**Kick-off: robot arm training workstation**

Technical schools and training labs want to teach robot programming on an arm that behaves like a factory one, without giving it a cell of its own. We will sell them a catalogue product: a six-axis arm on a cabinet bench, with exercises and a touch panel. Volume is 120 a year. Works cost should stay below €22,000. We build the arm ourselves, because schools want spares and a look inside.

**Arm**
- Rated load 5 kg at the flange, gripper included, centred 50 mm in front of it.
- At least 800 mm from shoulder to wrist centre; repeats within 0.1 mm.
- Tool flange to ISO 9409-1-31.5-4-M5.
- Six hours a day, 200 days a year, ten years.

**Exercises**
- Three: tracing lines on flat and curved surfaces, emptying a pallet, and serving a store that moves. All must be reachable with the gripper pointing down.

**Bench**
- Work surface at least 1.0 × 1.0 m, 700 to 900 mm above the floor. Pupils will sit on it: 1 kN anywhere.
- Schools' own jigs hold by M6 nuts for 8 mm slots. They need a fixing line at least every 40 mm.
- Floor space at most 1.4 × 1.4 m with everything that hangs on it, arm parked.
- Two people move it between rooms without a truck, through a double door 1.4 m wide and 2.0 m high. Mass at most 300 kg.

**Supply and surroundings**
- 230 V single phase, 16 A socket, 2 kW; air at 0.5 MPa by 4 mm tube. Dry rooms, IP20.

**Safety and service**
- Nobody reaches mains parts without a key.
- An emergency stop takes power from every drive, and the arm must not drop.
- Where the school has no guard connected, the arm stays below 250 mm/s.
- A school technician can change any arm motor with hand tools.

Materials, processes and suppliers are open.

# The design

## What the bench has to hold

The hardest static case is the arm stretched level with 5 kg, its centre 50 mm beyond the flange. The hardest case for the bench is the same arm braking. The top also has to take 1 kN from a seated pupil.

## Where the arm stands

| Choice | Taken | Alternative | Why it loses |
|---|---|---|---|
| Arm's place | 330 mm behind the middle | In the middle | It leaves 400 mm of clear depth in front of the arm's plate, against 730 mm |
| Top | Seven hollow T-slot planks, 28 kg | One 20 mm aluminium plate | 68 kg before slotting, and 35 slots × 1.12 m = 39 m of T-slot to mill |
| Joints 2 and 3 | Fork, bearing on both sides | Drive on one side only | All the tilt falls on the reducer's bearing, and the cables lose their own side |
| Reducers | Strain wave | Two-stage planetary | 3 arcmin of backlash at 983 mm is 0.86 mm; we need 0.1 |
| Arm links | Sand castings | Die castings | Seven die sets for 120 arms a year don't fit the cost aim |

The lower arm is 448 mm. The forearm is 451 mm long and offset 42 mm, so the wrist centre reaches 901 mm.

The moving store is a turntable in the front right corner, 844 mm from axis 1. Its far nests are out of reach, but turning brings each one to 844 − 127 = 717 mm. The pallet stands on the left and the tracing plates in the middle.

## Six axes: needed against given

Link masses are estimates: lower arm 16 kg, elbow housing 9.5, forearm 4, wrist 1.5.

| Axis | Needed, N m | Rated / peak, N m | Motor, reducer |
|---|---|---|---|
| 1 | 12.5 kg m² × 12.6 rad/s² = 158, to full speed in 0.4 s | 150 / 433 | 600 W, size 32 hat type, 101:1 |
| 2 | (5×1.033 + 1.5×0.90 + 4×0.78 + 9.5×0.51 + 16×0.2) × 9.81 = 173 | 178 / 459 | 600 W, size 32, 120:1 |
| 3 | (5×0.583 + 1.5×0.45 + 4×0.33 + 9.5×0.06) × 9.81 = 54 | 87 / 204 | 400 W, size 25, 100:1 |
| 4 | 5×0.132×9.81 = 6.5, wrist bent | 16 / 44 | 100 W, belt, hollow size 17 |
| 5 | 6.5 | 11 / 23 | 100 W, belt, flat size 17 |
| 6 | 5×0.05×9.81 = 2.5, load 50 mm off centre | 5.4 / 18 | 100 W, size 14 |

Axis 2 is the tight one: on these estimates it holds the full load stretched out with only 5 N m to spare, so the links must be weighed, and lightened if they come out heavier.

Axis 1 stands on its reducer's crossed roller bearing alone, which may carry 580 N m of tilt. The controller therefore ramps axis 2 within 300 N m. I estimate up to 480 N m at the bearing. An emergency stop can reach axis 2's peak of 459 N m and tilt the bearing with 480 + 459 − 300 = 639 N m or more. Axis 2's brake and drive must therefore stop it within 300 N m too, over a longer path, which the distance to the school's guard or scanner must cover; both cases are to be tested. What has to be worked out is the drive's braking and the brake's torque at the motor: over 173 / 120 = 1.44 N m to hold the arm, and under 300 / 120 = 2.5 N m, less what the reducer's friction adds.

In the shoulder fork, axis 1's peak becomes a couple: 433 N m / 0.129 m = 3.4 kN. A thin-section bearing in the cable-side cheek is there to take it; its static rating has still to be checked against that. Its inner ring floats on a steel shield screwed to the lower arm's hub.

Axes 1 to 3 also meet sleeved stop pins, which can be changed from outside.

## The path from arm to frame

The planks are hollow, so the arm must not be clamped through them. Its 37 mm mounting plate stands on four steel spacers as thick as the planks, and sleeves carry the M10 bolts on through the cross members. The plate's thickness follows from 26 mm of M12 thread plus tap run-out and drill point, 33 mm in all.

A plank's longest span is 434 mm. With 1 kN in the middle, 108 N m × 10 mm / 58,000 mm⁴ = 19 MPa, and it sags 0.4 mm.

Schools' own leads go down through two 32 mm holes in the right-hand plank, where the span is 219 mm: 55 N m × 10 mm / 46,000 mm⁴ = 12 MPa. Split seals shut the holes but for openings of 6 mm at most. A 70 × 220 mm window with a brush would carry nobody, and would let a hand and a 12.5 mm probe through.

## Leads that pupils can't catch

The harness runs inside the arm, as a flat band up to the elbow and as a round bundle beyond. It is clamped at both ends of every loop, so only the loops move.

- **Axis 1:** the loop rolls between a trough on the base and a drum on the swing.
- **Axes 2 and 3:** S-loops in the cable-side cheeks. The shortest lead is 278 mm where 260 would reach, and 252 where 232 would.
- **Axis 4:** a coil, then a tube through the hollow reducer.
- **Gripper air:** only this runs outside the arm, as a recoil spiral.

The arm is plugged from inside the cabinet. Its two motor plugs are coded differently, and the signal plug is a size smaller.

## Behind the doors

The front bay holds switchgear on rails under a folded hood. The controller and air units are behind a divider. On front and rear, one leaf locks behind the centre post and traps the other by two hooks. The side panels are screwed from inside, so the key guards all four sides.

All six motors have spring-applied brakes. A stop drops the drives' contactors, and the brakes close.

## Pieces, materials and processes

| Family | Material | Process | What it asks of the shape |
|---|---|---|---|
| Seven arm castings | A356 | Sand cast, milled | 1.5° draft, 2.5 mm of stock on machined faces |
| Arm covers, harness guides | PA12 | Nylon powder printing | Open rims; no moulds to pay for |
| Wrist housing, motor adapters | 6061 | Turned, milled | Fits cut on the lathe where possible |
| Shields, trunnion, tool flange | C45 | Turned, zinc plated | Bearing seats masked |
| Frame | S235 tube | Sawn, welded, powder coated | Square cuts, except the mitred rim |
| Doors, panels, holster | DC01, 1.52 mm | Laser cut, folded | Open corners |
| Floor, divider, switchgear plate | Galvanised steel | Laser cut, folded where needed | No coating step |
| Planks, fixture legs | 6063 | Extruded, sawn | One section per family |
| Fixture plates | 6061, 9.53 mm | Laser cut, milled | Nests 3 mm deep |
| Blocks | Acetal | Milled | Lie loose in nests |

Motors, reducers, bearings, belts, controller, pendant, PLC, gripper, turntable drive, castors and locks are bought.

## Building and servicing it

1. Weld and coat the frame.
2. Fit planks, floor, divider, electrics, controller and panels.
3. Bolt and plug the arm's base, then hang the doors.
4. Build the arm upward, threading the harness at each joint. A bolted cheek is tightened only after its axis has run through its range, so the bearing centres it.
5. Tension the belts, set the zeros with pins and blades, then fit covers, fixtures and panel.

Once the bolted cheek is off, a shield comes out with seven M4 screws, two of which jack it free. Motors 2 to 5 take their joint's brake along, so the service manual first has a gauge pin lock axis 2, 3 or 5 at zero, or a prop hold the arm; for motor 4 it first has the wrist set straight. The pins, 6 and 4 mm across, are to come in the box, but aren't in the model yet. Motor 1 comes out from below, so the arm must first be lifted off its plate. To spare that lift, the opening in plate and planks must grow to 180 mm, so that the base's 178 mm cover and the motor come down into the cabinet. That cuts the 160 mm middle plank through; the stiffness left and the room over the controller have to be worked out.

## Check against the brief

| Target | Verdict |
|---|---|
| 120 a year | Not shown: the arm needs no metal moulds or dies, but the hours to print, mill and assemble 120 have to be worked out |
| Works cost | Not costed; sand castings, printed covers and extruded planks serve it, but parts and hours must be priced against €22,000 before release |
| 5 kg | To be tested; on estimated masses axis 2 needs 173 of 178 N m, a margin of only 3% |
| Reach 800 mm | Met, 901 mm |
| Repeats within 0.1 mm | To be tested |
| Tool flange | Met: four M5 on a 31.5 mm circle, 40 mm spigot, 20 mm bore |
| Ten years' duty | To be tested, the harness first; for 6 × 200 × 10 = 12,000 h the lives of reducers and bearings are still to be calculated |
| Three exercises in reach | Met; turntable nests at 717 mm, where the wrist, gripper down, is √(717² + 103²) = 724 mm from the shoulder, of 901 |
| Touch panel | Met, with start, reset and stop |
| Surface 1.0 × 1.0 m | Met, 1.12 × 1.12 m |
| Height 700 to 900 mm | Met, 780 mm |
| 1 kN anywhere | Met, 19 MPa in the planks and 12 MPa at the schools' 32 mm lead holes, which a seated pupil bridges; even tripled at a hole's edge that is 36 MPa, and 6063-T6 yields at about 170 |
| Fixing lines every 40 mm | Met, 32 mm |
| Floor space | Met, 1,257 × 1,204 mm with pendant lead, sockets, switch and lock |
| Double door | Met, 1,204 mm wide and 1,790 mm high |
| Moved without a truck | Met: four 120 kg castors, of which three alone carry 360 kg, once the feet are screwed up |
| 300 kg | To be weighed; estimates run from 260 to about 300 kg, so the pieces' masses must first be added up, and the frame lightened if they pass 300 |
| 230 V, 2 kW | Missed by 133 W: the controller's 2,000 W and the 133 W that the 24 V supply draws to give 120 W make 2,133 W. The controller must therefore be set to draw 1,850 W at most, at some cost in acceleration: with the supply 90% efficient, 1,850 + 120 / 0.9 = 1,983 W, or 8.6 A |
| Air supply | Met: union for 4 mm tube, 0.5 MPa regulator |
| IP20 | To be tested: the fan slots are 8 mm wide and the lead seals' openings 6 mm at most, too small for the 12.5 mm probe, but axis 4's belt needs the test finger |
| Key for mains parts | Met at doors and panels, and at the top, where no hand passes a 32 mm lead hole even with its seal out; the mains parts below are cased, booted or sheathed |
| Stop without a drop | Missed at axis 1's bearing, which a stop can tilt with 639 N m where 580 are allowed; the hold is to be tested: contactors cut the arm's drives, the safety relay cuts the turntable's, and a brake on each motor holds the arm |
| 250 mm/s without guard | To be tested; the controller sets the limit |
| Motor change | Met for axes 2 to 6; missed for motor 1, since the arm of about 54 kg must first be lifted off |

Trade-offs I accept:

- With the gripper turned more than about 25° from its zero or half turn, the controller's data limit axis 5 to ±124°.
- They also keep the arm off the bench.
- A run-away at full speed bends a stop pin. Whether the bent pin still stops the arm stays open, and needs a sum before any arm is sold.
- The hubs' large shield seats have to be gauged one by one.

Four changes are not in the model that follows, and I hold back its release for them: axis 2's stop, motor 1's opening, the controller's 1,850 W limit and the gauge pins.

design.py (build123d, millimetres) builds the pieces and their assembly, and ends with product, the parts list, where each made piece names the folder of its shop programs. Its other words: bodies: what moves as one, the first standing still; joins: how the copies of a body hold; joints: a tree, each at 0 in the pose drawn; stops: copies that meet at the end of a range; couples: gears, screws, belts and cables; cables: drawn only; order: each copy with the way it comes from, and how far; show: about six seconds of the product at work; yearly: how many are made in a year; spec: the ratings, loads, sizes and flows of such a product; drives: what moves each axis; tools: tool points with their payload. Part 1 of 6:

FILE: design.py
"""Robot arm training workstation: a six-axis 5 kg arm on a cabinet with a slotted top, three exercise fixtures and a touch panel."""
import math
from bisect import bisect
from collections import defaultdict
from functools import cache
from itertools import accumulate
from types import SimpleNamespace as Sizes

from build123d import *


# ---------------------------------------------------------------- the arm's axes
# Each link has X forward, Y toward the cable side and Z up, about its own axis.
SHOULDER_HEIGHT = 399
LOWER_ARM = 448
ELBOW_OFFSET = 42
FOREARM = 451
WRIST = 82
RANGES = {1: (-170, 170), 2: (-100, 130), 3: (-200, 70), 4: (-270, 270), 5: (-130, 130), 6: (-400, 400)}
SPEEDS = {1: 288, 2: 240, 3: 300, 4: 400, 5: 405, 6: 600}

# ---------------------------------------------------------------- drives
# Strain-wave units. seat: output face to flange; thick: the flange; out: the output flange, which stands PROUD of the body.
SIZE_32 = Sizes(body=113, flange=138, seat=45, thick=12, pilot=90, circle=125, count=12, screw=6, gear=81, bore=14,
                out=88, out_circle=68, out_count=8, out_screw=8, out_bore=26, pin=6, pin_circle=68, grams=3200)
# Axis 1 has the hat type, as SHG-32: flexspline and outer ring stand still, and the circular spline turns. Its rollers run on 111, and may carry 580 N m of tilt.
# drum: the turning body; cover: the output flange on it; teeth: where they end and the bearing begins; brim: of the flexspline.
HAT_32 = Sizes(**{**vars(SIZE_32), "body": 122, "flange": 142, "seat": 36, "thick": 22, "pilot": 116, "circle": 132, "screw": 5, "grams": 3600}, drum=110, cover=16, teeth=30, brim=3.6)
SIZE_25 = Sizes(body=86, flange=107, seat=36, thick=10, pilot=67, circle=96, count=8, screw=5, gear=62, bore=14,
                out=66, out_circle=50, out_count=8, out_screw=6, out_bore=20, pin=5, pin_circle=50, grams=1500)
HOLLOW_17 = Sizes(body=64, flange=80, seat=28, thick=8, pilot=48, circle=72, count=8, screw=3, gear=43, bore=19,
                  out=54, out_circle=43, out_count=8, out_screw=4, out_bore=26, pin=3, pin_circle=43, grams=710)
FLAT_17 = Sizes(body=56, flange=72, seat=19, thick=6, pilot=48, circle=64, count=8, screw=3, gear=43, bore=0,
                out=40, out_circle=22, out_count=6, out_screw=4, out_bore=10, pin=3, pin_circle=22, grams=460)
SIZE_14 = Sizes(body=46, flange=62, seat=19, thick=6, pilot=38, circle=54, count=8, screw=3, gear=33, bore=8,
                out=32, out_circle=14, out_count=6, out_screw=3, out_bore=6, pin=3, pin_circle=25, grams=330)
PROUD = 3
OUT_RECESS = 2          # depth of the H7 recess that takes an output flange
PILOT_HEIGHT = 3
O_RING, O_RING_GROOVE = 1.5, (2.5, 1.2)     # the cord; width and depth of its groove in a face
# Latching plugs with two rows of contacts, each in a chimney of its own. A motor's power plug has U, V, W and earth, an empty pair, and then the brake; its encoder has another plug.
POWER_80 = Sizes(insert=(18, 9), pitch=4.2, pairs=4, key=0)
POWER_40 = Sizes(insert=(13, 7), pitch=3, pairs=4, key=0)
SIGNALS = Sizes(insert=(9, 5), pitch=2, pairs=4, key=0)
SOCKET_DEPTH, SOCKET_PLAY, SOCKET_WALL, PLUG_HOOD = 8, 0.1, 1, 8
LATCH = Sizes(slit=0.7, arm=0.9, barb=0.5, wide=3, catch=5)
# Servo motors, with brake and encoder: IEC-style square faces. sockets: how far they stand proud of one side; then for each its kind, its place and the way its lead leaves.
SOCKETS_80 = Sizes(proud=8, motor=(POWER_80, (0, 18), 180), encoder=(SIGNALS, (0, 35), 180))
SOCKETS_40 = Sizes(proud=0, motor=(POWER_40, (-4, 31), 90), encoder=(SIGNALS, (6.5, 31), 90))
MOTOR_600 = Sizes(frame=80, corner=104, pilot=70, circle=90, count=4, screw=5, plate=8, shaft=14, shaft_length=28, end_screw=5, stator=58, brake=26, encoder=24, sockets=SOCKETS_80, grams=2600)
MOTOR_400 = Sizes(frame=80, corner=104, pilot=70, circle=90, count=4, screw=5, plate=8, shaft=14, shaft_length=28, end_screw=5, stator=48, brake=26, encoder=24, sockets=SOCKETS_80, grams=2000)
MOTOR_100 = Sizes(frame=40, corner=53, pilot=30, circle=46, count=2, screw=4, plate=4, shaft=8, shaft_length=18, end_screw=3, stator=46, brake=26, encoder=20, sockets=SOCKETS_40, grams=550)
ADAPTER_32, ADAPTER_25, ADAPTER_14 = 18, 18, 14
ADAPTER_25_HEADS, ADAPTER_RIM, ADAPTER_PLAY = (9.2, 5.4), 2, 0.15     # counterbores; the large adapters are so much wider than their units; play of the small one in the wrist
HOLLOW_SHAFT = 25       # the input shaft of unit 4
HUB_FLOOR, SET_SCREW = 4, 3     # of a wave generator, under its end screw; thread and length of a pulley's set screw
# HTD 3M belts, 6 wide: teeth on the motor, teeth on the reducer, teeth of the belt.
BELT_PITCH, BELT_WIDTH, PULLEY_WIDTH = 3, 6, 9
BELT_4 = (30, 42, 67)
BELT_5 = (20, 30, 113)
OPEN_PULLEYS = (BELT_4[1], BELT_5[0])     # these have no flange at their free end, where the belt slides on; the two flanges of the other pulley guide it
GEARING = {1: 100, 2: 120, 3: 100, 4: 50, 5: 50, 6: 50}

# ---------------------------------------------------------------- the arm's skin
# Rows: place along the link, the outline's two sides in the plane of the arm, half the width across it, fullness.
DRAFT = 1.5
COVER_WALL = 3
SEAM = 0.5
STOCK = 2.5             # a casting's body runs this far past a face that is machined
BASE_TOP = 186
COLUMN_ROWS = [(-6, -102, 102, 102, 2), (40, -102, 102, 102, 2), (120, -106, 106, 106, 2), (BASE_TOP + 6, -112, 112, 112, 2)]
BOX_BACK, BOX_MIDDLE = -175, 84
BOX_ROWS = [(BOX_BACK - 6, 8, 160, 70, 7), (-110, 8, 161, 71, 7), (-40, 8, 162, 72, 7)]
FOOT, FOOT_HEIGHT, FOOT_CORNER, FOOT_BOLTS = 210, 20, 15, 170
SWING_FOOT, SWING_CHEEK = 189, 80
SWING_ROWS = [(SWING_FOOT - 6, -112, 112, 112, 2), (225, -112, 112, 113, 2.1), (270, -105, 105, 115, 2.5), (330, -89, 89, 116, 3.4),
              (SHOULDER_HEIGHT, -SWING_CHEEK, SWING_CHEEK, 116, 4.5), (SHOULDER_HEIGHT + SWING_CHEEK, -SWING_CHEEK, SWING_CHEEK, 116, 4.5)]
LUG, LUG_HALF = [(95, 192), (138, 193), (137, 214), (121, 246), (95, 252)], 8
ELBOW_CHEEK = 70
LOWER_ROWS = [(10, -70, 58, 49, 4), (60, -77, 42, 53, 4), (120, -78, 15, 54, 4), (180, -78, 9, 54, 4), (218, -78, 10, 55, 4), (240, -78, 15, 72, 4),
              (264, -78, 26, 97, 4), (295, -77, 41, 104, 4.2), (345, -75, 60, 105, 4.5), (400, -72, 69, 105, 4.5),
              (LOWER_ARM, -ELBOW_CHEEK, ELBOW_CHEEK, 105, 4.5), (LOWER_ARM + ELBOW_CHEEK, -ELBOW_CHEEK, ELBOW_CHEEK, 105, 4.5)]
HOUSING_FRONT = 207
HOUSING_ROWS = [(-70, -2, 46, 40, 3), (-60, -24, 68, 49, 3.5), (-38, -42, 97, 53, 4), (-2, -52, 117, 54, 4), (55, -51, 122, 55, 4), (110, -39, 122, 55, 4),
                (165, -27, 120, 55, 3.8), (HOUSING_FRONT + 6, -18, 113, 56, 3.2)]
FOREARM_BACK, WRIST_CHEEK = 209, 48
FOREARM_ROWS = [(FOREARM_BACK - 6, -60, 62, 57, 3), (245, -58, 59, 63, 3.4), (295, -55, 55, 71, 4.2), (380, -51, 51, 72, 5),
                (FOREARM, -WRIST_CHEEK, WRIST_CHEEK, 72, 5), (FOREARM + WRIST_CHEEK, -WRIST_CHEEK, WRIST_CHEEK, 72, 5)]
TILT_HALF, TILT_NOSE, TILT_POCKET = 32, 31, 43
TILT_PROFILE = [(-68, 26), (-62, 33), (-24, 41), (22, 41), (TILT_NOSE + 2, 35)]
ELBOW_POSE = 2

# ---------------------------------------------------------------- the links' joints and rooms
BASE_WALL, SWING_WALL, LOWER_WALL, HOUSING_WALL, FOREARM_WALL = 12, 9, 8, 7, 6
SPOT = 2.5              # depth of a seat that is faced from behind
OUTPUT_1 = 196          # the output faces of the six units, each along its own axis
OUTPUT_2 = -80
OUTPUT_3 = -74
OUTPUT_4 = HOUSING_FRONT + HOLLOW_17.thick + HOLLOW_17.seat
OUTPUT_5 = -TILT_HALF + OUT_RECESS
OUTPUT_6 = TILT_NOSE + ADAPTER_14 + SIZE_14.thick + SIZE_14.seat
WEB, WEB_4, WEB_5, WEB_6 = 12, 8, 4.5, 4   # walls behind the output faces
COVER_SEAT, COVER_BOSS = 4, 12
HOUSING_PLATE = 8       # floor of a cable housing under its screws
SEAL_RECESS, SEAL_GRIP, SEAL_LIP = 2.5, 0.2, 1.2     # a seal is SEAL_GRIP too large a side; its free lip is SEAL_LIP times the gap
SEAL_1, SEAL_4 = 214, 98
# The harness is a flat band of loose leads in a greased sleeve. band: its width and thickness; slot: the milled seat of a rubber clamp, which is SQUEEZE too large a side.
LOWER_HARNESS, UPPER_HARNESS = Sizes(band=(28, 10.5), slot=(34, 15)), Sizes(band=(25, 9), slot=(29, 12))
SQUEEZE, CLAMP_DEPTH, BAND_ROOM, BUNDLE = 0.3, 8, 4, 12.5      # a hole that the band only passes is BAND_ROOM larger than its slot; the round bundle to the wrist
GALLERY_FLOOR, GALLERY_ROOF, GALLERY = 171, 202, 206
# The loop of axis 1 lies between a trough on the base and a drum on the swing. wall: the radius that the loop lies against; part: where their floors meet.
TROUGH = Sizes(wall=101, part=69, screws=(85, (75, 135)))       # screws: radius and angles, where the loop never comes
DRUM = Sizes(wall=58, part=68, screws=(73, (110, 135)))
LINER_FLOOR, LINER_TOP, LINER_PLAY, LINER_GAP, DRUM_LUG = 173.5, 200, 0.25, 1, 3
RIBBON = 1.8            # thickness of a lead whose cores are woven flat
FLOOR_CLAMP, ROOF_CLAMP, RELIEF, RELIEF_AT = (-88, 160), (-62, 213), (19, 58, 9), -9     # x and z of the two ends of the rolling loop; the room in which the band turns into each
# Each of axes 1 to 3 has a sleeved stop pin on the outside, which the joint's other casting meets 1 to 4 degrees past either end of the range.
STOP_PIN, STOP_STUD, STOP_BOSS = (26, 28), (16, 28), 34
STOP_AT = {1: (-130, 0), 2: (-28, 106), 3: (106, 42)}
# At an axis's zero a gauge pin passes both links (axes 2, 3 and 5), or a gauge blade enters a notch in each (1, 4 and 6).
ZERO_PINS = {2: (6, (0, -67)), 3: (6, (0, -55)), 5: (4, (-31, 0))}     # across, and where from the axis
NOTCH, NOTCH_FROM = 4, {1: 108.5, 4: 51.5, 6: (32.5, 17.5)}
FOOT_PINS = [(58, 93), (-58, -93)]
BOTTOM_RECESS, BOTTOM_COVER, BOTTOM_CIRCLE, BOTTOM_OPENING, BOTTOM_RING = 7, 178, 164, 148, 16
ARM_SOCKETS, ARM_AIR, SOCKET_CIRCLE = (180, 220, 140), (253, 107), 108     # in the bottom cover, in degrees: motors 1 to 3, motors 4 to 6, signals; the gripper's air
SOCKET_WINDOW, SOCKET_WINDOW_AT = (64, 124, 12), -38    # through mounting plate and plank, so that the arm is plugged from inside the cabinet
# Round connectors: the socket's thread in the sheet, the coupling thread, the angle from the main key to the coding key, the plug's length. No plug enters another's socket.
ROUND = {"Arm": Sizes(shell=25, coupling=20, code=110, long=90), "Arm wrist": Sizes(shell=25, coupling=20, code=220, long=90),
         "Arm signal": Sizes(shell=20, coupling=16, code=160, long=90), "Pendant": Sizes(shell=25, coupling=20, code=60, long=50)}
ROUND_DEPTH, ROUND_HEAD, ROUND_THREAD, ROUND_NOSE = 24, 5, 8, 19
BOX_SCREWS = [(a * 52, BOX_MIDDLE + b * 58) for a in (-1, 1) for b in (-1, 1)]
SWING_GAP, SWING_FLOOR, SWING_STEP, SWING_LID, SWING_COVER_STEP, SWING_HOLE = 58, 257, 215, 88, 266, 86
SWING_BOLTS = [(s * x, 240) for s in (-1, 1) for x in (28, 44, 60)]
SWING_PIN = (75, 232)
SWING_PASSAGE, SWING_EARTH = (0, 237), (-34, 0)
SWING_CABLE_SCREWS = [(s * x, z) for s in (-1, 1) for x, z in ((63, 272), (66, 345), (45, 444))]
SWING_DRIVE_SCREWS = [(s * x, z) for s in (-1, 1) for x, z in ((60, 290), (44, 443))]
HUB_2, HUB_2_HALF = 80, 55
LOWER_GAP, LOWER_STEP, LOWER_LID = 59, 240, 80
CROTCH = [(-95, 277), (-14, 305), (0, 305), (20, 272), (60, 200)]
LOWER_BOLTS = [(-56, 272), (-2, 270), (-10, 288), (-46, 257), (-16, 257)]
LOWER_PIN = (-30, 290)
LOWER_PASSAGE = (-31, 272)
LOWER_CABLE_SCREWS = [(-60, 312), (28, 318), (-40, 488), (40, 488)]
LOWER_DRIVE_SCREWS = [(-56, 312), (25, 318), (-37, 485), (37, 485)]
HATCH_AT, HATCH_SEAT, HATCH, HATCH_WINDOW = (-34, 152), 46, (62, 116), (46, 86)
HATCH_SCREWS = [(HATCH_AT[0] + a * 11, HATCH_AT[1] + b * 50) for a in (-1, 1) for b in (-1, 1)]
HUB_3, HUB_3_HALF = 65, 56
# The cable side of axes 2 and 3 runs in a sealed thin-section bearing, JA050 and JA042. Its outer ring is tight in the cheek, under a cap; its inner ring floats on a steel shield that is screwed to the hub.
# face: the hub's, under the shield's flange; seat: its spigot; hole: round the brake; recess: the room beside its web; web: where that begins, from the face; clamp: the radius of the harness clamp in it.
SUPPORTS = {2: Sizes(bore=127, outside=139.7, width=6.35, race=133, hub=HUB_2, half=HUB_2_HALF, gap=SWING_GAP, face=47.5, seat=141, circle=150,
                     hole=80, recess=120, web=8.5, clamp=49.5, cap_circle=147, harness=LOWER_HARNESS),
            3: Sizes(bore=107.95, outside=120.65, width=6.35, race=114, hub=HUB_3, half=HUB_3_HALF, gap=LOWER_GAP, face=48.5, seat=110, circle=120,
                     hole=77, recess=104, web=-4, clamp=46.5, cap_circle=127.5, harness=UPPER_HARNESS)}
SHIELD_FLANGE, SHIELD_SPIGOT, SHIELD_HEADS, HUB_MOUTH, SHOULDER = 6, 4, (7.5, 4), 14, 2.5     # the hub's mouth is a closed ring so deep
SPIGOT_PLAY, JOURNAL_PLAY, SUPPORT_PRESS = 0.02, 0.02, 0.08     # g6, g6; cut H7 from this, the seat is 0.04 to 0.08 tight, and stays tight through 29 K of warming or more
CHEEK_BOLT, CHEEK_SLOT = 8, (8, 5.2)
HOUSING_LID, HOUSING_LID_END = 84, 193
HOUSING_SCREWS = [(x, s * 42) for x in (0, 125) for s in (-1, 1)]
BRACKET_FACE, BRACKET_SCREWS = 172, [(166, s * 36) for s in (-1, 1)]
COIL_CLIP, P_CLIP = (60, -36), (12, 1.5, 2)     # the screw of the clip where the coil of axis 4 begins; a P-clip's width, and the thickness of its loop and of its tab
# The wrist's loom is plugged in over motor 3. Each of its three plugs passes the guide tube beside the other leads; the air tubes have no fittings, and go in last.
COUPLERS = {"motor 6": Sizes(**{**vars(POWER_40), "key": 2}, at=(-9, 67)), "motor 5": Sizes(**{**vars(POWER_40), "key": -2}, at=(-9, 81)),
            "encoder": Sizes(insert=(13, 5), pitch=2, pairs=6, key=0, at=(-9, 94))}
HOLDER_AT, HOLDER_SCREWS, HOLDER_FOOT, HOLDER_AIR = 8, [(23, -36), (35, -36)], 4, [(-23, 72), (-23, 79)]
GUIDE_TUBE, GUIDE_START, GUIDE_PILOT, GUIDE_FLANGE, GUIDE_CLAMP = (18, 16), 174, 34, (51.5, 3), 21      # lines the input shaft of unit 4, and turns with the forearm
BRACKET_PLATE, PULLEY_4_AT, PULLEY_5_AT, MOTOR_PLATE = 5, 190, -58.5, 4.76
WRIST_GAP, WRIST_CROTCH, WRIST_HOLE = 34, 369, 54
WRIST_LID = -OUTPUT_5 + FLAT_17.seat
WRIST_LID_START, WRIST_SIDE = 262, 8
WRIST_SCREWS = [(x, s * z) for x, z in ((275, 30), (395, 32)) for s in (-1, 1)]
PLATE_SCREWS = [(a * 29, b * 17) for a in (-1, 1) for b in (-1, 1)]
TRUNNION, TRUNNION_CIRCLE = 38, 46
BEARING_6806 = Sizes(bore=30, outside=42, width=7, race=33.8)
SEAT_N7, FLOAT, TRUNNION_BORE = 0.02, 0.5, 25     # the bearing's seat is so much under size; its inner ring floats on the trunnion; the cable way
# ISO 9409-1-31.5-4-M5 tool flange
TOOL_PILOT, TOOL_CIRCLE, TOOL_BORE, TOOL_PIN = 40, 31.5, 20, 5
GRIPPER_PLATE, GRIPPER_BODY, JAW_HEIGHT, JAW_AT, JAW_STROKE, FINGER = 10, (68, 33, 24), 6, 25, 12, 60
GRIPPER_SCREWS = [(20, 12), (-20, -12)]
FINGER_WIDTH, FINGER_FOOT, FINGER_BLADE, FINGER_SCREWS = 14, 6, 6, [(-4.5, -3.5), (-4.5, 3.5)]
AIR_OUTLETS, AIR_SEAT, AIR_BOSS = [(330, 0), (351, 0)], 51, 9      # on top of the forearm
CABLE_HATCH, CABLE_HATCH_AT = (80, 44, 10), -4      # under the wrist's cable cover, from motor 5
WRIST_SOCKET, WRIST_SOCKET_AT, FLAT_CABLE_AT, FLAT_CABLE_HUB = (26, 16, 16), (385, 13), 62, 26     # where the round leads end and the flat cables to motor 6 begin
BOARD, BOARD_CORNER, BOARD_HOLES, BOARD_THICKNESS, BOARD_LIFT = (42, 80), 3, (34, 72), 1.6, 4
BOARD_PLUGS = [(0, -27), *[(x, y) for y in (12, 20.5, 29) for x in (-8.5, 8.5)]]     # the controller, then encoders 1 to 6
BASE_SOCKETS, BASE_AIR, BASE_KEY = [(-22, 26), (22, 26)], [(-27, -28), (27, -28)], (0, -20)
RELEASE_BOARD, RELEASE_HOLES, RELEASE_AT, RELEASE_LIFT = (80, 46), (72, 38), (0, 23), 40      # the brake release board, on spacers behind the connector plate
RELEASE_PLUGS = {"service": (-22, -16), "key": (-5, -16), "controller": (15, -16), "brakes": (0, 16)}

# ---------------------------------------------------------------- the cabinet
SIDE = 1160
UNDERSIDE, TOP = 110, 780
TUBE, TALL_TUBE, TUBE_WALL, TUBE_CORNER = 50.8, 76.2, 2.3, 4
RIM, MULLION, SMALL_WALL, SMALL_CORNER = 19.05, 25.4, 1.5, 2.5
PLANK, PLANK_GAP, PLANK_THICKNESS, PLANK_LENGTH, PLANK_WALL = 160, 0.4, 20, 1120, 2.5
SLOT_PITCH, SLOT, SLOT_LIP, SLOT_ROOM = 32, 8.2, 2, (13.5, 6)
SHEET, THICK_SHEET, PLATE = 1.52, 1.9, 9.53
CLEAR = SIDE - 2 * TUBE
POST_AT = (SIDE - TUBE) / 2
FRAME_TOP = TOP - PLANK_THICKNESS
SILL, LINTEL = UNDERSIDE + TUBE, FRAME_TOP - TALL_TUBE
MIDDLE = (SILL + LINTEL) / 2
GAP, SHIM = 3, 1         # round a door; what panels and divider fall short of their welded opening, made up by slotted shims
RIVET_NUT = (7, 9, 11)  # body, countersunk head, length
CLINCH_HOLE = {3: 4.2, 4: 5.4}
DOOR, DOOR_DEPTH = (CLEAR / 2 - 1.5 * GAP, LINTEL - SILL - 2 * GAP), 20
DOOR_AT = GAP / 2 + DOOR[0] / 2
DOOR_OPENS = 120
HINGE_AXIS, HINGE_SPREAD, HINGE_HEIGHT, HINGE_LEAF = (CLEAR / 2, SIDE / 2 + 6), 340, 66, 3
HINGE_DOOR_SCREWS, HINGE_POST_SCREWS = [(-28, -20), (-28, 20)], [(14, -20), (14, 20)]
PULL, PULL_CUT, PULL_AT = (58, 118), (48, 106), 86
LOCK_AT, SWITCH_AT, SWITCH_PLATE = (33, MIDDLE + 15), (440, 606), 66
HOOK, HOOK_NOTCH = (30, 13, 4.76), (12, 8)     # an unlocked leaf's hook: its foot, how far it reaches behind the locked leaf, thickness; the notch for it in each leaf's flange
PANEL, PANEL_DEPTH, PANEL_SCREW_IN = (CLEAR / 2 - 2, LINTEL - SILL - SHIM), 32, 21
PANEL_AT, PANEL_MIDDLE, PANEL_SCREWS = CLEAR / 4, MIDDLE - SHIM / 2, 270
FAN, FAN_HOLES, FAN_HEIGHT, FAN_OFF = 120, 105, 555, 20
SERVICE_HEIGHT, SERVICE_HOLES = 252, [(205, 12), (274, 32), (347, 20)]
CORNER_PLATE, CORNER_THICKNESS, CASTOR_AT, CASTOR_WHEEL, FOOT_PAD = 125, 15.88, 490, 70, 80
ARM_AT, MOUNT, MOUNT_BOLTS = 330, (360, 320, 37), (2 * PLANK, 270)
ARM_FOOT = TOP + MOUNT[2]
HARNESS_AT, HARNESS_HOLE = -386, 32     # where the leads of touch panel and carousel come up through the top
PANEL_LEADS, CAROUSEL_LEAD = [(4, (-4, 2)), (4, (4, 2)), (3, (0, -4))], [(5, (0, 0))]     # across, and where in the seal
SCHOOL_LEADS, SCHOOL_AT = [(6, (-5, 3)), (6, (5, 3)), (4, (0, -6))], (255, 355)     # the schools' own leads: across, and where in each seal; the seals' places along the right-hand plank
# inside the cabinet
DIVIDER_AT, DIVIDER_FLANGE = -290, 36
DIVIDER_MIDDLE = MIDDLE + (SHEET + SHIM) / 2
CONTROLLER, CONTROLLER_AT, CONTROLLER_FEET = (450, 440, 310), (-PANEL_SCREWS / 2, 110), (390, 380)
CONTROLLER_BRACKET, CONTROLLER_SCREWS, CONTROLLER_EARTHS = (60, 54, 46), [(-18, 32), (18, 32)], [(200, 90), (200, 120)]     # a bracket's width, foot and upright
# On the left side: the pendant's holster under the head rail, and on the rear panel its socket and the hook for its lead, by their place along the side and their height.
PENDANT, HOLSTER, HOLSTER_LIP, HOLSTER_EARS, HOLSTER_HEIGHT, HOLSTER_STUDS = (300, 190, 45), (308, 255, 51), 35, (55, 105), 480, [(-110, 240), (110, 240)]
PENDANT_SOCKET_AT, LEAD_HOOK_AT, LEAD_HOOK, LEAD_HOOK_STUDS = (-120, 300), (-330, 425), (50, 46), [(-36, 0), (36, 0)]
PENDANT_LEAD, LEAD_COIL, LEAD_TURNS = 6, 230, 5.5
BEARERS = (DIVIDER_AT, *(CONTROLLER_AT[1] + s * CONTROLLER_FEET[1] / 2 for s in (-1, 1)))
CROSS_MEMBERS = (DIVIDER_AT, ARM_AT - MOUNT_BOLTS[1] / 2, ARM_AT + MOUNT_BOLTS[1] / 2)
PLANK_BOLTS = [k * PLANK - math.copysign(1.5 * SLOT_PITCH, k) for k in range(-3, 4)]
SLEEVES = {6: (11.112, 2, 11.5), 10: (15.875, 2.4, 16)}     # by bolt: the sleeve across, its wall, and its hole in the underside of the cross member
BACK_PLATE, BACK_PLATE_POSTS, STANDOFF, HOOD = (900, 420), (860, 380), 20, (140, 5)     # the hood over the switchgear: its reach and its fall in degrees
DIN_RAIL, DIN_ROWS, DIN_SCREWS = 800, (90, -100), (-380, 0, 380)
AIR_RAIL, AIR_RAIL_AT, AIR_RAIL_STUDS, DRAIN_AT, DRAIN_HOLE = 150, (440, 410), (-65, 65), (500, 450), 8     # the air units hang inside the service panel, behind the divider
DIVIDER_HOLES = [(x, z) for x in (-490, 490) for z in (-150, 150)]
CLIP_AT, DIVIDER_CLIP_AT, CLIP_HEIGHT, MAINS_CABLE = (470, 490), (490, 420), 16, 6
CLIP_SCREWS, FEED_CLIPS = [(-16, 0), (16, 0)], (130, 400)     # the live feed is clipped to both right-hand panels: so far from the middle, and so high
STUD_AT, STUD_HEIGHT = 430, 290     # earth studs near each corner: along the sill, panel or door; their height on panel and door
STUD_FLANGE = (12, 1.5)     # of a weld stud for thin sheet
# What is turned by hand can't turn in its sheet: locks and sockets have two flats in a double-D hole, switches a lug in the notch of IEC 60947-5-1.
PANEL_PLAY, PANEL_FLAT, PANEL_LUG = 0.4, 1, (2.8, 1.7)

# ---------------------------------------------------------------- on the top
LEG, POST = 20, 30
TRACING, TRACING_AT, TRACING_HEIGHT = (410, 270), (0, -292), 160
TRACING_LEGS = (12 * SLOT_PITCH, 190)
CURVED, CURVED_AT, CURVED_LEGS = (330, 205), (0, -48), (8 * SLOT_PITCH, 150)
HUMP, HUMP_AT, HUMP_SCREWS = (220, 60, 18), -62, 160
CLAMP, CLAMP_AT, CLAMP_SCREWS = (210, 18, 3.04), -124, 180
PALLET, PALLET_AT, PALLET_HEIGHT = (190, 440), (-368, -14), 195
PALLET_LEGS = [(x, y) for x in (-80, 48) for y in (-204, 204)]
PALLET_NESTS = [(x, 83 * k) for k in range(-2, 3) for x in (-12, 64)]
BLOCK, NEST = (52, 36, 28), 3
PEN_HOLDER, PEN_AT, PEN_GROOVE = (32, 40, 24), (-22, 62), 2     # stands in a nest of the rear plate; between its two grooves it is as wide as a block
PEN, PEN_OUT, PEN_TOP = 10, 60, 22
CAROUSEL, CAROUSEL_AT, CAROUSEL_HEIGHT, CAROUSEL_LEGS = 310, (13 * SLOT_PITCH, -404), 297, (6 * SLOT_PITCH, 120)
CAROUSEL_NESTS, CAROUSEL_CIRCLE, CAROUSEL_FIRST = 12, 254, -25
TABLE_UNIT, TABLE_UNIT_HOLES, TABLE_CIRCLE = (85, 34), 70, 50
BOX, BOX_AT, BOX_HEIGHT, BOX_LEAN, BOX_LIP = (246, 135, 258), (-11 * SLOT_PITCH, -525), 198, 5, 18
BOX_POSTS = [(x, y) for x in (-3 * SLOT_PITCH, 3 * SLOT_PITCH) for y in (22, 105)]
SCREEN, SCREEN_CUT, SCREEN_AT, BUTTON_PITCH, BUTTON_AT = (152, 124), (140, 112), 168, 70, 34


# ================================================================ shapes that flow
def section(x, low, high, half, n, slope):
    """The outline across X: low to high in Y, half to each side in Z. n: 2 an ellipse, 6 nearly square. Both halves lean in from Z = 0 by slope, the draft."""
    y, wide, edges = (low + high) / 2, (high - low) / 2, []
    lean = min(slope * half, 0.6 * wide)
    turns = [k * math.pi / 400 for k in range(401)]
    rise = [abs(math.sin(t)) ** (2 / n) if 0 < k < 400 else 0 for k, t in enumerate(turns)]
    for tall in (half, -half):
        fine = [Vector(x, y + (wide - lean * r) * math.copysign(abs(math.cos(t)) ** (2 / n), math.cos(t)), tall * r) for t, r in zip(turns, rise)]
        run = [0, *accumulate((b - a).length for a, b in zip(fine, fine[1:]))]
        spots = [(bisect(run, s := run[-1] * k / 12) - 1, s) for k in range(1, 12)]
        points = [fine[0], *(fine[i] + (fine[i + 1] - fine[i]) * ((s - run[i]) / (run[i + 1] - run[i])) for i, s in spots), fine[-1]]
        ways = [Vector(0, -lean, way * tall).normalized() * (run[-1] / 12) for way in (1, -1)]
        edges.append(Edge.make_spline(points, ways, parameters=list(range(13)), scale=False))
    return Wire(edges)


def barrel(row, depth):
    """Rows that close an end as a barrel about the joint's axis."""
    x, low, high, half, n = row
    y = (low + high) / 2
    return [(x - depth * (1 - math.sqrt(1 - f * f)), y + (low - y) * f, y + (high - y) * f, half * (1 - (1 - f) ** 4 * 1.3), n)
            for f in (0.99, 0.97, 0.93, 0.87, 0.8, 0.7, 0.6, 0.5, 0.4, 0.3, 0.2, 0.12)]


def even(rows):
    """Rows at even steps, on curves that pass through the given ones and never overshoot them."""
    steps = [math.hypot(b[0] - a[0], max(abs(v - u) for u, v in zip(a[1:4], b[1:4]))) for a, b in zip(rows, rows[1:])]
    rates = [[(v - u) / h for u, v in zip(a, b)] for a, b, h in zip(rows, rows[1:], steps)]
    slopes = [rates[0], *([2 * p * q / (p + q) if p * q > 0 else 0 for p, q in zip(a, b)] for a, b in zip(rates, rates[1:])), rates[-1]]
    out, count = [], min(max(round(sum(steps) / 14), 8), 40)
    for i in range(count):
        s, k = i * sum(steps) / (count - 1), 0
        while k < len(steps) - 1 and s > steps[k]:
            s, k = s - steps[k], k + 1
        t, h = s / steps[k], steps[k]
        out.append([(1 + 2 * t) * (1 - t) ** 2 * a + t * (1 - t) ** 2 * h * p + t * t * (3 - 2 * t) * b + t * t * (t - 1) * h * q
                    for a, b, p, q in zip(rows[k], rows[k + 1], slopes[k], slopes[k + 1])])
    return out


def body(rows, at, wall=0, end=0):
    """A smooth solid through rows, or with wall the room inside it. end: the radius of a barrel that closes it."""
    if wall:
        near = [(rows[max(k - 1, 0)], rows[min(k + 1, len(rows) - 1)]) for k in range(len(rows))]
        inset = [[wall * math.hypot(1, (b[i] - a[i]) / (b[0] - a[0])) for i in (1, 2, 3)] for a, b in near]
        rows = [(r[0] + wall * ((k == 0) - (k == len(rows) - 1)), r[1] + d[0], r[2] - d[1], r[3] - d[2], r[4]) for k, (r, d) in enumerate(zip(rows, inset))]
    rows = even(rows[:-1] + barrel(rows[-1], end - wall) if end else rows)
    near = [(rows[max(k - 1, 0)], rows[min(k + 1, len(rows) - 1)]) for k in range(len(rows))]
    steep = [min(math.hypot(1, max(abs(b[1] - a[1]), abs(b[2] - a[2])) / (b[0] - a[0])), 4) for a, b in near]
    return Solid.make_loft([at * section(*r, math.tan(math.radians(DRAFT)) * s) for r, s in zip(rows, steep)])


UPRIGHT = Plane((0, 0, 0), x_dir=(0, 0, 1), z_dir=(0, 1, 0))
LEVEL = Plane((0, 0, 0), x_dir=(1, 0, 0), z_dir=(0, -1, 0))


@cache
def column_skin(wall=0):
    return body(COLUMN_ROWS, UPRIGHT, wall)


@cache
def box_skin(wall=0):
    return body(BOX_ROWS, LEVEL, wall)


@cache
def swing_skin(wall=0):
    return body(SWING_ROWS, UPRIGHT, wall, SWING_CHEEK)


@cache
def lower_skin(wall=0):
    return body(LOWER_ROWS, UPRIGHT, wall, ELBOW_CHEEK)


@cache
def housing_skin(wall=0):
    return body(HOUSING_ROWS, LEVEL, wall)


@cache
def forearm_skin(wall=0):
    return body(FOREARM_ROWS, LEVEL, wall, WRIST_CHEEK)


# ================================================================ features
# A way is the side that a feature is cut from. Points are the two other coordinates: (y, z), (x, z) or (x, y).
WAYS = {"+X": Vector(1, 0, 0), "-X": Vector(-1, 0, 0), "+Y": Vector(0, 1, 0), "-Y": Vector(0, -1, 0), "+Z": Vector(0, 0, 1), "-Z": Vector(0, 0, -1)}
PITCH = {2.5: 0.45, 3: 0.5, 4: 0.7, 5: 0.8, 6: 1, 8: 1.25, 10: 1.5, 12: 1.75, 16: 2}
TAP_DRILL = {3: 2.5, 4: 3.3, 5: 4.2, 6: 5, 8: 6.8, 10: 8.5, 12: 10.2, 16: 14}
CLEARANCE = {3: 3.4, 4: 4.5, 5: 5.5, 6: 6.6, 8: 9, 10: 11, 12: 13.5}
COUNTERBORE = {3: 6.5, 4: 8, 5: 10, 6: 11, 8: 14.5}
DRILL_POINT = 0.5 / math.tan(math.radians(70))
LEAD_IN, BREAK_OUT, EDGE_BREAK = 0.5, 0.5, 0.4
DOWEL_PLAY, DOWEL_FLOAT, DOWEL_LEAD_IN = 0.03, 0.5, 0.3     # a dowel in a slot: across it, to each end, and the chamfer of its mouth
CENTRE = (0, 0)
FAR = 600
FEATURES = []           # every machined feature, in order, for the programs and the list of threads


def spot(way, level, p=CENTRE):
    return Vector({"X": (level, *p), "Y": (p[0], level, p[1]), "Z": (*p, level)}[way[1]])


def seat(way, level, p=CENTRE, turn=0):
    """A place on a face, with its Z looking out along way."""
    return Plane(spot(way, level, p), x_dir=(0, 1, 0) if way[1] == "X" else (1, 0, 0), z_dir=WAYS[way]).location * Rot(0, 0, turn)


def inward(way, level, depth):
    return level - depth * (1 if way[0] == "+" else -1)


def polar(radius, angle, about=CENTRE):
    return about[0] + radius * math.cos(math.radians(angle)), about[1] + radius * math.sin(math.radians(angle))


def ring(circle, count, about=CENTRE, first=None):
    """A bolt circle; it straddles angle 0 unless first gives the angle of its first hole."""
    return [polar(circle / 2, (180 / count if first is None else first) + 360 * k / count, about) for k in range(count)]


def grid(wide, high, about=CENTRE):
    return [(about[0] + a * wide / 2, about[1] + b * high / 2) for a in (-1, 1) for b in (-1, 1)]


def outline(points, radius=0):
    """A flat face through points; a third number is that corner's own radius."""
    face = Face(Wire.make_polygon([(p[0], p[1], 0) for p in points]))
    for p in points:
        if r := p[2] if len(p) > 2 else radius:
            face = face.fillet_2d(r, [min(face.vertices(), key=lambda v: math.hypot(v.X - p[0], v.Y - p[1]))])
    return face


def oblong(wide, high, radius=0, about=CENTRE):
    a, b, c, d = grid(wide, high, about)
    return outline([a, c, d, b], radius)


def disc(d, about=CENTRE):
    return Face(Wire.make_circle(d / 2, Plane((*about, 0))))


def annulus(outside, inside):
    return Face(disc(outside).outer_wire(), [disc(inside).outer_wire()])


def keyed_round(d, lug=False, play=0):
    """The section of a barrel that can't turn in its sheet, or with play its hole."""
    if lug:
        return (disc(d + play) + oblong(PANEL_LUG[0] + play, 2 * PANEL_LUG[1] + play, 0, (0, d / 2))).face()
    return (disc(d + play) & oblong(d + play - 2 * PANEL_FLAT, 2 * d)).face()


def panel_holes(d, points, lug=False):
    return [Pos(*p) * keyed_round(d, lug, PANEL_PLAY) for p in points]


def sector_slot(radius, wide, start, end, about):
    """A slot along an arc, with round ends."""
    at = lambda r, a: (*polar(r, a, about), 0)
    outer, inner, middle, tip = radius + wide / 2, radius - wide / 2, (start + end) / 2, math.degrees(math.atan(wide / 2 / radius))
    nose = math.hypot(radius, wide / 2)
    return Face(Wire([Edge.make_three_point_arc(at(outer, start), at(outer, middle), at(outer, end)),
                      Edge.make_three_point_arc(at(outer, end), at(nose, end + tip), at(inner, end)),
                      Edge.make_three_point_arc(at(inner, end), at(inner, middle), at(inner, start)),
                      Edge.make_three_point_arc(at(inner, start), at(nose, start - tip), at(outer, start))]))


def prism(axis, face, start, end):
    """A flat face drawn out along X, Y or Z."""
    plane = {"X": Plane.YZ, "Y": Plane.XZ, "Z": Plane.XY}[axis]
    return Solid.extrude(Pos(spot("+" + axis, start)) * (plane * face), WAYS["+" + axis] * (end - start))


def rod(axis, d, start, end, about=CENTRE):
    return prism(axis, disc(d, about), start, end)


def slab(x=(-FAR, FAR), y=(-FAR, FAR), z=(-FAR, FAR)):
    return Solid.make_box(*(max(v) - min(v) for v in (x, y, z)), Plane((min(x), min(y), min(z))))


def turned(profile):
    """A profile of (radius, height) turned about Z."""
    points = [p for p, q in zip(profile, profile[1:] + profile[:1]) if math.dist(p, q) > 1e-6]
    return Solid.revolve(Face(Wire.make_polygon([(r, 0, z) for r, z in points])), 360, Axis.Z)


def drafted(points, half, radius=0):
    """An outline in the arm's plane, drawn out to both sides of the parting with draft."""
    lean = half * math.tan(math.radians(DRAFT))
    wire = outline(points, radius).outer_wire()
    small = wire.offset_2d(-lean, kind=Kind.INTERSECTION)
    return Solid.make_loft([Plane.XZ.offset(k * half) * w for k, w in ((-1, small), (0, wire), (1, small))], ruled=True)


def hub(radius, half):
    """A joint's barrel about Y, with draft from the parting."""
    swell = half * math.tan(math.radians(DRAFT))
    return Rot(90, 0, 0) * turned([(0, -half), (radius, -half), (radius + swell, 0), (radius, half), (0, half)])


def join(*solids):
    add(list(solids))


def remove(*solids):
    add(list(solids), mode=Mode.SUBTRACT)


def keep(solid):
    add(solid, mode=Mode.INTERSECT)


def machined(kind, way, level, solids, **sizes):
    FEATURES.append(Sizes(kind=kind, way=way, level=level, solids=solids, **sizes))
    remove(*solids)


def face_off(way, level, across=(-FAR, FAR), along=(-FAR, FAR), height=150):
    """A flat face: all above it goes, within the two spans."""
    face = outline([(across[0], along[0]), (across[1], along[0]), (across[1], along[1]), (across[0], along[1])])
    machined("face", way, level, [prism(way[1], face, level, inward(way, level, -height))], across=across, along=along, height=height)


def pocket(way, level, faces, depth, above=0, through=False):
    faces = faces if isinstance(faces, list) else [faces]
    machined("pocket", way, level, [prism(way[1], f, inward(way, level, -above), inward(way, level, depth)) for f in faces], faces=faces, depth=depth, above=above, through=through)


def bore(way, level, at, d, depth, fit=False, above=0, through=False):
    """A milled round recess; a fit is H7 and has a lead-in."""
    r, lead = d / 2, LEAD_IN * fit
    cutter = turned([(0, above), (r + lead, above), (r + lead, 0), (r, -lead), (r, -depth - BREAK_OUT * through), (0, -depth - BREAK_OUT * through)])
    machined("bore", way, level, [seat(way, level, at) * cutter], at=at, d=d, depth=depth, fit=fit, above=above, through=through)


def back_face(way, level, points, d, hole=0):
    """A seat that looks away from way, faced by a disc cutter through a hole or from beside the piece."""
    machined("back", way, level, [rod(way[1], d, level, inward(way, level, 6), p) for p in points], points=points, d=d, hole=hole)


def drilled(way, level, points, d, depth, through=True, head=None, sink=0, above=0):
    """Plain holes; head is a counterbore (across, deep), sink a 90 degree countersink."""
    r, tip = d / 2, 0 if through else d * DRILL_POINT
    mouth = [(head[0] / 2, above), (head[0] / 2, -head[1]), (r, -head[1])] if head else [(sink / 2, 0), (r, r - sink / 2)] if sink else [(r, above)]
    cutter = turned([(0, above), *mouth, (r, -depth), (0, -depth - tip)])
    machined("drill", way, level, [seat(way, level, p) * cutter for p in points], points=points, d=d, depth=depth, through=through, head=head, sink=sink, above=above)


def tapped(way, level, points, m, depth, through=False, above=0):
    """Metric coarse threads; a blind one is drilled three pitches deeper."""
    core, deep = TAP_DRILL[m], depth + 3 * PITCH[m]
    end = [(0, -depth)] if through else [(core / 2, -depth), (core / 2, -deep), (0, -deep - core * DRILL_POINT)]
    cutter = turned([(0, above), (m / 2, above), (m / 2, -depth), *end])
    machined("tap", way, level, [seat(way, level, p) * cutter for p in points], points=points, d=m, depth=depth, through=through, above=above)


def reamed(way, level, points, d, depth, through=False):
    """H7 holes for dowels."""
    core, deep = d - 0.2, depth + 1
    end = [(0, -depth)] if through else [(core / 2, -depth), (core / 2, -deep), (0, -deep - core * DRILL_POINT)]
    cutter = turned([(0, 0), (d / 2 + 0.3, 0), (d / 2, -0.3), (d / 2, -depth), *end])
    machined("ream", way, level, [seat(way, level, p) * cutter for p in points], points=points, d=d, depth=depth, through=through, above=0)


def dowel_slot(way, level, at, pilot, d, depth, through=False, end_play=DOWEL_FLOAT):
    """Takes a dowel that only clocks. It points at the pilot or dowel that centres, so that both go in whatever their distance scatters."""
    r, c, apart = (d + DOWEL_PLAY) / 2, DOWEL_LEAD_IN, math.dist(at, pilot)
    ends = [tuple(u + s * end_play * (v - u) / apart for u, v in zip(at, pilot)) for s in (-1, 1)]
    flank = [(r + c, 0), (r, -c), (r, -depth - BREAK_OUT * through)]
    frame = Plane(spot(way, level, at), x_dir=spot(way, level, pilot) - spot(way, level, at), z_dir=WAYS[way])
    middle = frame * prism("X", outline(flank + [(-u, v) for u, v in flank[::-1]]), -end_play, end_play)
    cutter = middle.fuse(*[frame * Pos(s * end_play, 0) * turned([(0, 0), *flank, (0, flank[-1][1])]) for s in (-1, 1)])
    machined("slot", way, level, [cutter], ends=ends, d=2 * r, depth=depth, through=through)


def output_seat(way, level, at, unit, web):
    """The recess, bolt holes and dowel slot that take a unit's output flange, whose face lies at level."""
    bore(way, inward(way, level, -OUT_RECESS), at, unit.out, OUT_RECESS, fit=True)
    drilled(way, level, ring(unit.out_circle, unit.out_count, at), CLEARANCE[unit.out_screw], web)
    dowel_slot(way, level, polar(unit.pin_circle / 2, 0, at), at, unit.pin, web, through=True)


def unit_seat(way, level, mouth, at, unit, above=0):
    """The bore, flange seat and threads for a unit that goes in from behind; the seat lies at level, the bore opens at mouth."""
    depth = abs(mouth - level)
    bore(way, mouth, at, unit.body, depth + SPOT, fit=True, above=above, through=True)
    back_face(way, level, [at], unit.flange + 2, unit.body)
    tapped(way, mouth, ring(unit.circle, unit.count, at), unit.screw, depth, through=True, above=above)


def slot_face(length, wide, about, angle=0):
    return Pos(*about) * Rot(0, 0, angle) * oblong(length, wide, wide / 2 - 0.01)


def band_slot(harness, about, angle=0, room=0):
    return slot_face(harness.slot[0] + room, harness.slot[1] + room, about, angle)


def notch(way, level, start, angle, about=CENTRE, depth=NOTCH):
    """A zero notch, from the radius start out through the rim."""
    pocket(way, level, Pos(*about) * Rot(0, 0, angle) * oblong(12, NOTCH, 1.7, (start + 6, 0)), depth)


def zero_hole(n, way, level, depth, about=CENTRE, through=False):
    d, (u, v) = ZERO_PINS[n]
    reamed(way, level, [(about[0] + u, about[1] + v)], d, depth, through)


def stop_boss(n, half):
    """On the drive side of a link, with draft."""
    return Pos(STOP_AT[n][0], 0, STOP_AT[n][1]) * Rot(90, 0, 0) * turned([(0, half - 20), (STOP_BOSS / 2 + 1, half - 20), (STOP_BOSS / 2, half + STOCK), (0, half + STOCK)])


def stop_seat(n, half):
    bore("-Y", -half, STOP_AT[n], STOP_BOSS + 3, 0, above=STOCK + 1)
    tapped("-Y", -half, [STOP_AT[n]], STOP_STUD[0], STOP_STUD[1] + 2, through=True)


def liner_screws(liner):
    return [polar(liner.screws[0], angle) for angle in liner.screws[1]]


def shield_screws(s):
    """One place of the eight is left out, so a shield goes on one way only."""
    return ring(s.circle, 8)[:-1]


def shield_seat(s):
    bore("+Y", s.half, CENTRE, 2 * s.hub + 2, s.half - s.face, above=STOCK + 1)
    bore("+Y", s.face, CENTRE, s.seat, HUB_MOUTH, fit=True, through=True)
    tapped("+Y", s.face, [(x, -y) for x, y in shield_screws(s)], 4, 9.5)


def hub_room(s, unit, floor):
    """The room round a drive, and the cored mouth by which it goes in."""
    return rod("Y", unit.flange + 5, floor, s.face - HUB_MOUTH), rod("Y", s.seat - 2 * STOCK, floor + 1, s.half + 6)


def belt_span(belt):
    """Centre distance of a belt drive."""
    small, large = (teeth * BELT_PITCH / math.pi for teeth in belt[:2])
    free = belt[2] * BELT_PITCH - math.pi * (small + large) / 2
    return (free + math.sqrt(free ** 2 - 2 * (large - small) ** 2)) / 4


MOTOR_4_AT = ELBOW_OFFSET + belt_span(BELT_4)
MOTOR_5_AT = FOREARM - belt_span(BELT_5)


# ================================================================ the arm's castings
# Inside corners are drawn without the pattern maker's fillets
AXIS_2 = (0, SHOULDER_HEIGHT)       # in the swing
AXIS_3 = (0, LOWER_ARM)             # in the lower arm
AXIS_4 = (0, ELBOW_OFFSET)          # in the elbow housing
AXIS_5 = (FOREARM, 0)               # in the forearm
SEAT_1 = OUTPUT_1 - HAT_32.seat
SEAT_2 = OUTPUT_2 + SIZE_32.seat
SEAT_3 = OUTPUT_3 + SIZE_25.seat


def bosses(axis, points, start, end, d=COVER_BOSS):
    return [rod(axis, d, start, end, p) for p in points]


@cache
def base_outside():
    with BuildPart() as outside:
        join(drafted([(-FOOT / 2, -6), (FOOT / 2, -6), (FOOT / 2, FOOT_HEIGHT + 5), (-FOOT / 2, FOOT_HEIGHT + 5)], FOOT / 2))
        keep(prism("Z", oblong(FOOT + 1, FOOT + 1, FOOT_CORNER + 2), -10, 40))
        join(column_skin(), box_skin())
        join(prism("Z", slot_face(STOP_BOSS + 26, STOP_BOSS, (STOP_AT[1][0] + 13, 0)), BASE_TOP - 32, BASE_TOP + 6))  # boss of the stop pin
    return outside.solid()

@cache
def base_hollow():
    with BuildPart() as hollow:
        join(column_skin(BASE_WALL), box_skin(BASE_WALL))
        keep(slab(x=(BOX_BACK + 10, FAR), z=(BOTTOM_RING, GALLERY_FLOOR - 11)))
        remove(rod("Z", HAT_32.flange + 8, SEAT_1 - SPOT, GALLERY_FLOOR), prism("Z", oblong(30, 66, 8, (FLOOR_CLAMP[0] - 1, RELIEF_AT)), FLOOR_CLAMP[1] - CLAMP_DEPTH, GALLERY_FLOOR))
        join(rod("Z", BOTTOM_OPENING, -12, BOTTOM_RING + 1), rod("Z", GALLERY - 2 * STOCK, GALLERY_FLOOR + STOCK, BASE_TOP + 12))
        join(prism("Z", oblong(*RELIEF, (FLOOR_CLAMP[0], RELIEF_AT)), FLOOR_CLAMP[1], GALLERY_FLOOR + STOCK + 1))
        join(prism("X", oblong(88, 100, 10, (0, BOX_MIDDLE)), BOX_BACK - 12, BOX_BACK + 12))
    return hollow.part


@cache
def make_base():
    corner = math.hypot(FOOT / 2 - FOOT_CORNER, FOOT / 2 - FOOT_CORNER) + FOOT_CORNER + 11
    with BuildPart() as base:
        join(base_outside())
        remove(base_hollow())
        face_off("-Z", 0)
        bore("-Z", 0, CENTRE, BOTTOM_COVER + 2, BOTTOM_RECESS)
        tapped("-Z", BOTTOM_RECESS, ring(BOTTOM_CIRCLE, 4), 4, BOTTOM_RING - BOTTOM_RECESS, through=True)
        back_face("-Z", FOOT_HEIGHT, ring(2 * corner, 4), 94)
        drilled("-Z", 0, grid(FOOT_BOLTS, FOOT_BOLTS), CLEARANCE[12], FOOT_HEIGHT)
        reamed("-Z", 0, FOOT_PINS[:1], 8, 12)
        dowel_slot("-Z", 0, FOOT_PINS[1], FOOT_PINS[0], 8, 12)
        face_off("+Z", BASE_TOP)
        bore("+Z", BASE_TOP, CENTRE, SEAL_1, SEAL_RECESS)
        bore("+Z", BASE_TOP, CENTRE, GALLERY, BASE_TOP - GALLERY_FLOOR)
        pocket("+Z", GALLERY_FLOOR, annulus(GALLERY - 2 * STOCK, HAT_32.drum), 0, above=STOCK + 1)
        tapped("+Z", GALLERY_FLOOR, liner_screws(TROUGH), 4, 11, through=True)
        notch("+Z", BASE_TOP, NOTCH_FROM[1], -90)
        pocket("+Z", FLOOR_CLAMP[1], band_slot(LOWER_HARNESS, (FLOOR_CLAMP[0], 0), 90), CLAMP_DEPTH, above=1, through=True)
        tapped("+Z", BASE_TOP, [STOP_AT[1]], STOP_STUD[0], 38, through=True)
        unit_seat("+Z", SEAT_1, GALLERY_FLOOR, CENTRE, HAT_32)
        face_off("-X", BOX_BACK)
        tapped("-X", BOX_BACK, BOX_SCREWS, 4, 8)
    return base.part


@cache
def swing_outside():
    with BuildPart() as outside:
        join(swing_skin(), drafted(LUG, LUG_HALF, 3))
    return outside.solid()


@cache
def swing_hollow():
    roof, lid = OUTPUT_1 + WEB + SPOT, OUTPUT_2 - WEB
    with BuildPart() as hollow:
        join(swing_skin(SWING_WALL))
        keep(slab(y=(-FAR, SWING_GAP - 14), z=(roof, FAR)))
        remove(slab(y=(-SWING_GAP - SWING_WALL, FAR), z=(SWING_FLOOR - SWING_WALL + 1, FAR)), slab(y=(-SWING_GAP - SWING_WALL, -SWING_GAP)))
        remove(slab(y=(-FAR, lid + SWING_WALL), z=(SWING_COVER_STEP - SWING_WALL, SWING_COVER_STEP + SWING_WALL)))
        remove(rod("Y", 2 * SWING_CHEEK, -FAR, 0, AXIS_2), *bosses("Y", SWING_DRIVE_SCREWS[::2], -FAR, 0, 16))
        join(prism("Y", outline([(-150, SWING_FLOOR - 14), (-85, SWING_FLOOR, 60), (85, SWING_FLOOR, 60), (150, SWING_FLOOR - 14), (150, FAR), (-150, FAR)]), -SWING_GAP, SWING_GAP + 6))
        remove(prism("Z", oblong(29, 68, 10, (ROOF_CLAMP[0], RELIEF_AT)), roof - 1, ROOF_CLAMP[1] + CLAMP_DEPTH))
        join(rod("Z", SWING_HOLE, SWING_FLOOR - 12, SWING_FLOOR + 1), prism("Y", band_slot(LOWER_HARNESS, SWING_PASSAGE, room=BAND_ROOM), SWING_GAP - 20, SWING_GAP + 6))
        join(turned([(HAT_32.out / 2 + 8, GALLERY_ROOF), (GALLERY / 2 - 2, GALLERY_ROOF), (GALLERY / 2 - 2, SWING_FOOT - 12), (0, SWING_FOOT - 12),
                     (0, OUTPUT_1 - OUT_RECESS - STOCK), (HAT_32.out / 2 + 7, OUTPUT_1 - OUT_RECESS - STOCK)]))
        join(prism("Z", oblong(*RELIEF, (ROOF_CLAMP[0], RELIEF_AT)), GALLERY_ROOF - 1, ROOF_CLAMP[1]))
        remove(*bosses("Z", liner_screws(DRUM), LINER_TOP - STOCK, GALLERY_ROOF + 1))
    return hollow.part


@cache
def make_swing():
    lid = OUTPUT_2 - WEB
    with BuildPart() as swing:
        join(swing_outside())
        remove(swing_hollow())
        face_off("+Y", SWING_GAP, along=(SWING_STEP, FAR))
        tapped("+Y", SWING_GAP, SWING_BOLTS, CHEEK_BOLT, 14, through=True)
        reamed("+Y", SWING_GAP, [SWING_PIN], 5, 7)
        bore("+Y", -SWING_GAP, AXIS_2, SIZE_32.body + 3, -SWING_GAP - OUTPUT_2 - OUT_RECESS)
        output_seat("+Y", OUTPUT_2, AXIS_2, SIZE_32, WEB)
        zero_hole(2, "+Y", -SWING_GAP, -SWING_GAP - lid, AXIS_2, through=True)
        face_off("-Y", lid, along=(SWING_COVER_STEP, FAR))
        bore("-Y", lid, AXIS_2, 44, WEB, through=True)
        tapped("-Y", lid, SWING_DRIVE_SCREWS, 4, 9)
        face_off("-Z", SWING_FOOT)
        pocket("-Z", SWING_FOOT, annulus(GALLERY + 2 * (LINER_GAP - LINER_PLAY), GALLERY - 34), GALLERY_ROOF - SWING_FOOT - 0.5)
        for p in liner_screws(DRUM):
            bore("-Z", LINER_TOP, p, COVER_BOSS + 4, 0, above=STOCK + 1)
        tapped("-Z", LINER_TOP, liner_screws(DRUM), 4, 11)
        notch("-Z", SWING_FOOT, NOTCH_FROM[1], -90)
        pocket("-Z", ROOF_CLAMP[1], band_slot(LOWER_HARNESS, (ROOF_CLAMP[0], 0), 90), CLAMP_DEPTH, above=1, through=True)
        bore("-Z", OUTPUT_1 - OUT_RECESS, CENTRE, HAT_32.out + 20, 0, above=STOCK + 1)
        bore("-Z", OUTPUT_1 - OUT_RECESS, CENTRE, 54, OUT_RECESS + WEB + SPOT, through=True)
        output_seat("-Z", OUTPUT_1, CENTRE, HAT_32, WEB)
        back_face("-Z", OUTPUT_1 + WEB, [CENTRE], HAT_32.out_circle + 16, 54)
        tapped("-Z", OUTPUT_1, [SWING_EARTH], 4, WEB, through=True)
    return swing.part


def cable_housing_hollow(room, floor, start, screws):
    with BuildPart() as hollow:
        join(room)
        keep(slab(y=(floor, FAR), z=(start, FAR)))
        remove(*bosses("Y", screws, 0, FAR))
    return hollow.solid()


def cable_housing_seats(support, lid, step, axis, bolts, pin, screws, passage):
    """A bolted cheek: its back lies on the link and holds the support bearing, its rim takes a cover.
    The bearing centres it: the bolts have 0.5 of play all round, and the one dowel only clocks it, in a slot that points at the axis."""
    gap = support.gap
    face_off("-Y", gap, height=200)
    bore("-Y", gap, axis, round(support.outside - 2 * SHOULDER), HOUSING_PLATE + 2.2, through=True)
    bore("-Y", gap, axis, support.outside - SUPPORT_PRESS, support.width, fit=True)
    tapped("-Y", gap, ring(support.cap_circle, 6, axis), 3, 5.5)
    pocket("-Y", gap, band_slot(support.harness, passage), HOUSING_PLATE + 2, through=True)
    pocket("-Y", gap, slot_face(*CHEEK_SLOT, pin, math.degrees(math.atan2(axis[1] - pin[1], axis[0] - pin[0]))), 5.5)
    face_off("+Y", lid)
    face_off("-Z", step + SEAM, height=300)
    drilled("+Y", lid, bolts, CLEARANCE[CHEEK_BOLT], lid - gap, head=(COUNTERBORE[CHEEK_BOLT], lid - gap - HOUSING_PLATE))
    tapped("+Y", lid, screws, 4, 9)


@cache
def swing_housing_hollow():
    return cable_housing_hollow(swing_skin(SWING_WALL), SWING_GAP + HOUSING_PLATE + 2, SWING_STEP + 7, SWING_CABLE_SCREWS)


@cache
def make_swing_cable_housing():
    with BuildPart() as housing:
        join(swing_skin())
        remove(swing_housing_hollow())
        cable_housing_seats(SUPPORTS[2], SWING_LID, SWING_STEP, AXIS_2, SWING_BOLTS, SWING_PIN, SWING_CABLE_SCREWS, SWING_PASSAGE)
    return housing.part


@cache
def lower_outside():
    with BuildPart() as outside:
        join(lower_skin(), hub(HUB_2, HUB_2_HALF + STOCK), stop_boss(2, HUB_2_HALF))
    return outside.solid()


def crotch(drop):
    return outline([(x, z - drop, 12 * (0 < k < 3)) for k, (x, z) in enumerate(CROTCH)] + [(130, CROTCH[-1][1] - drop), (130, FAR), (CROTCH[0][0], FAR)])
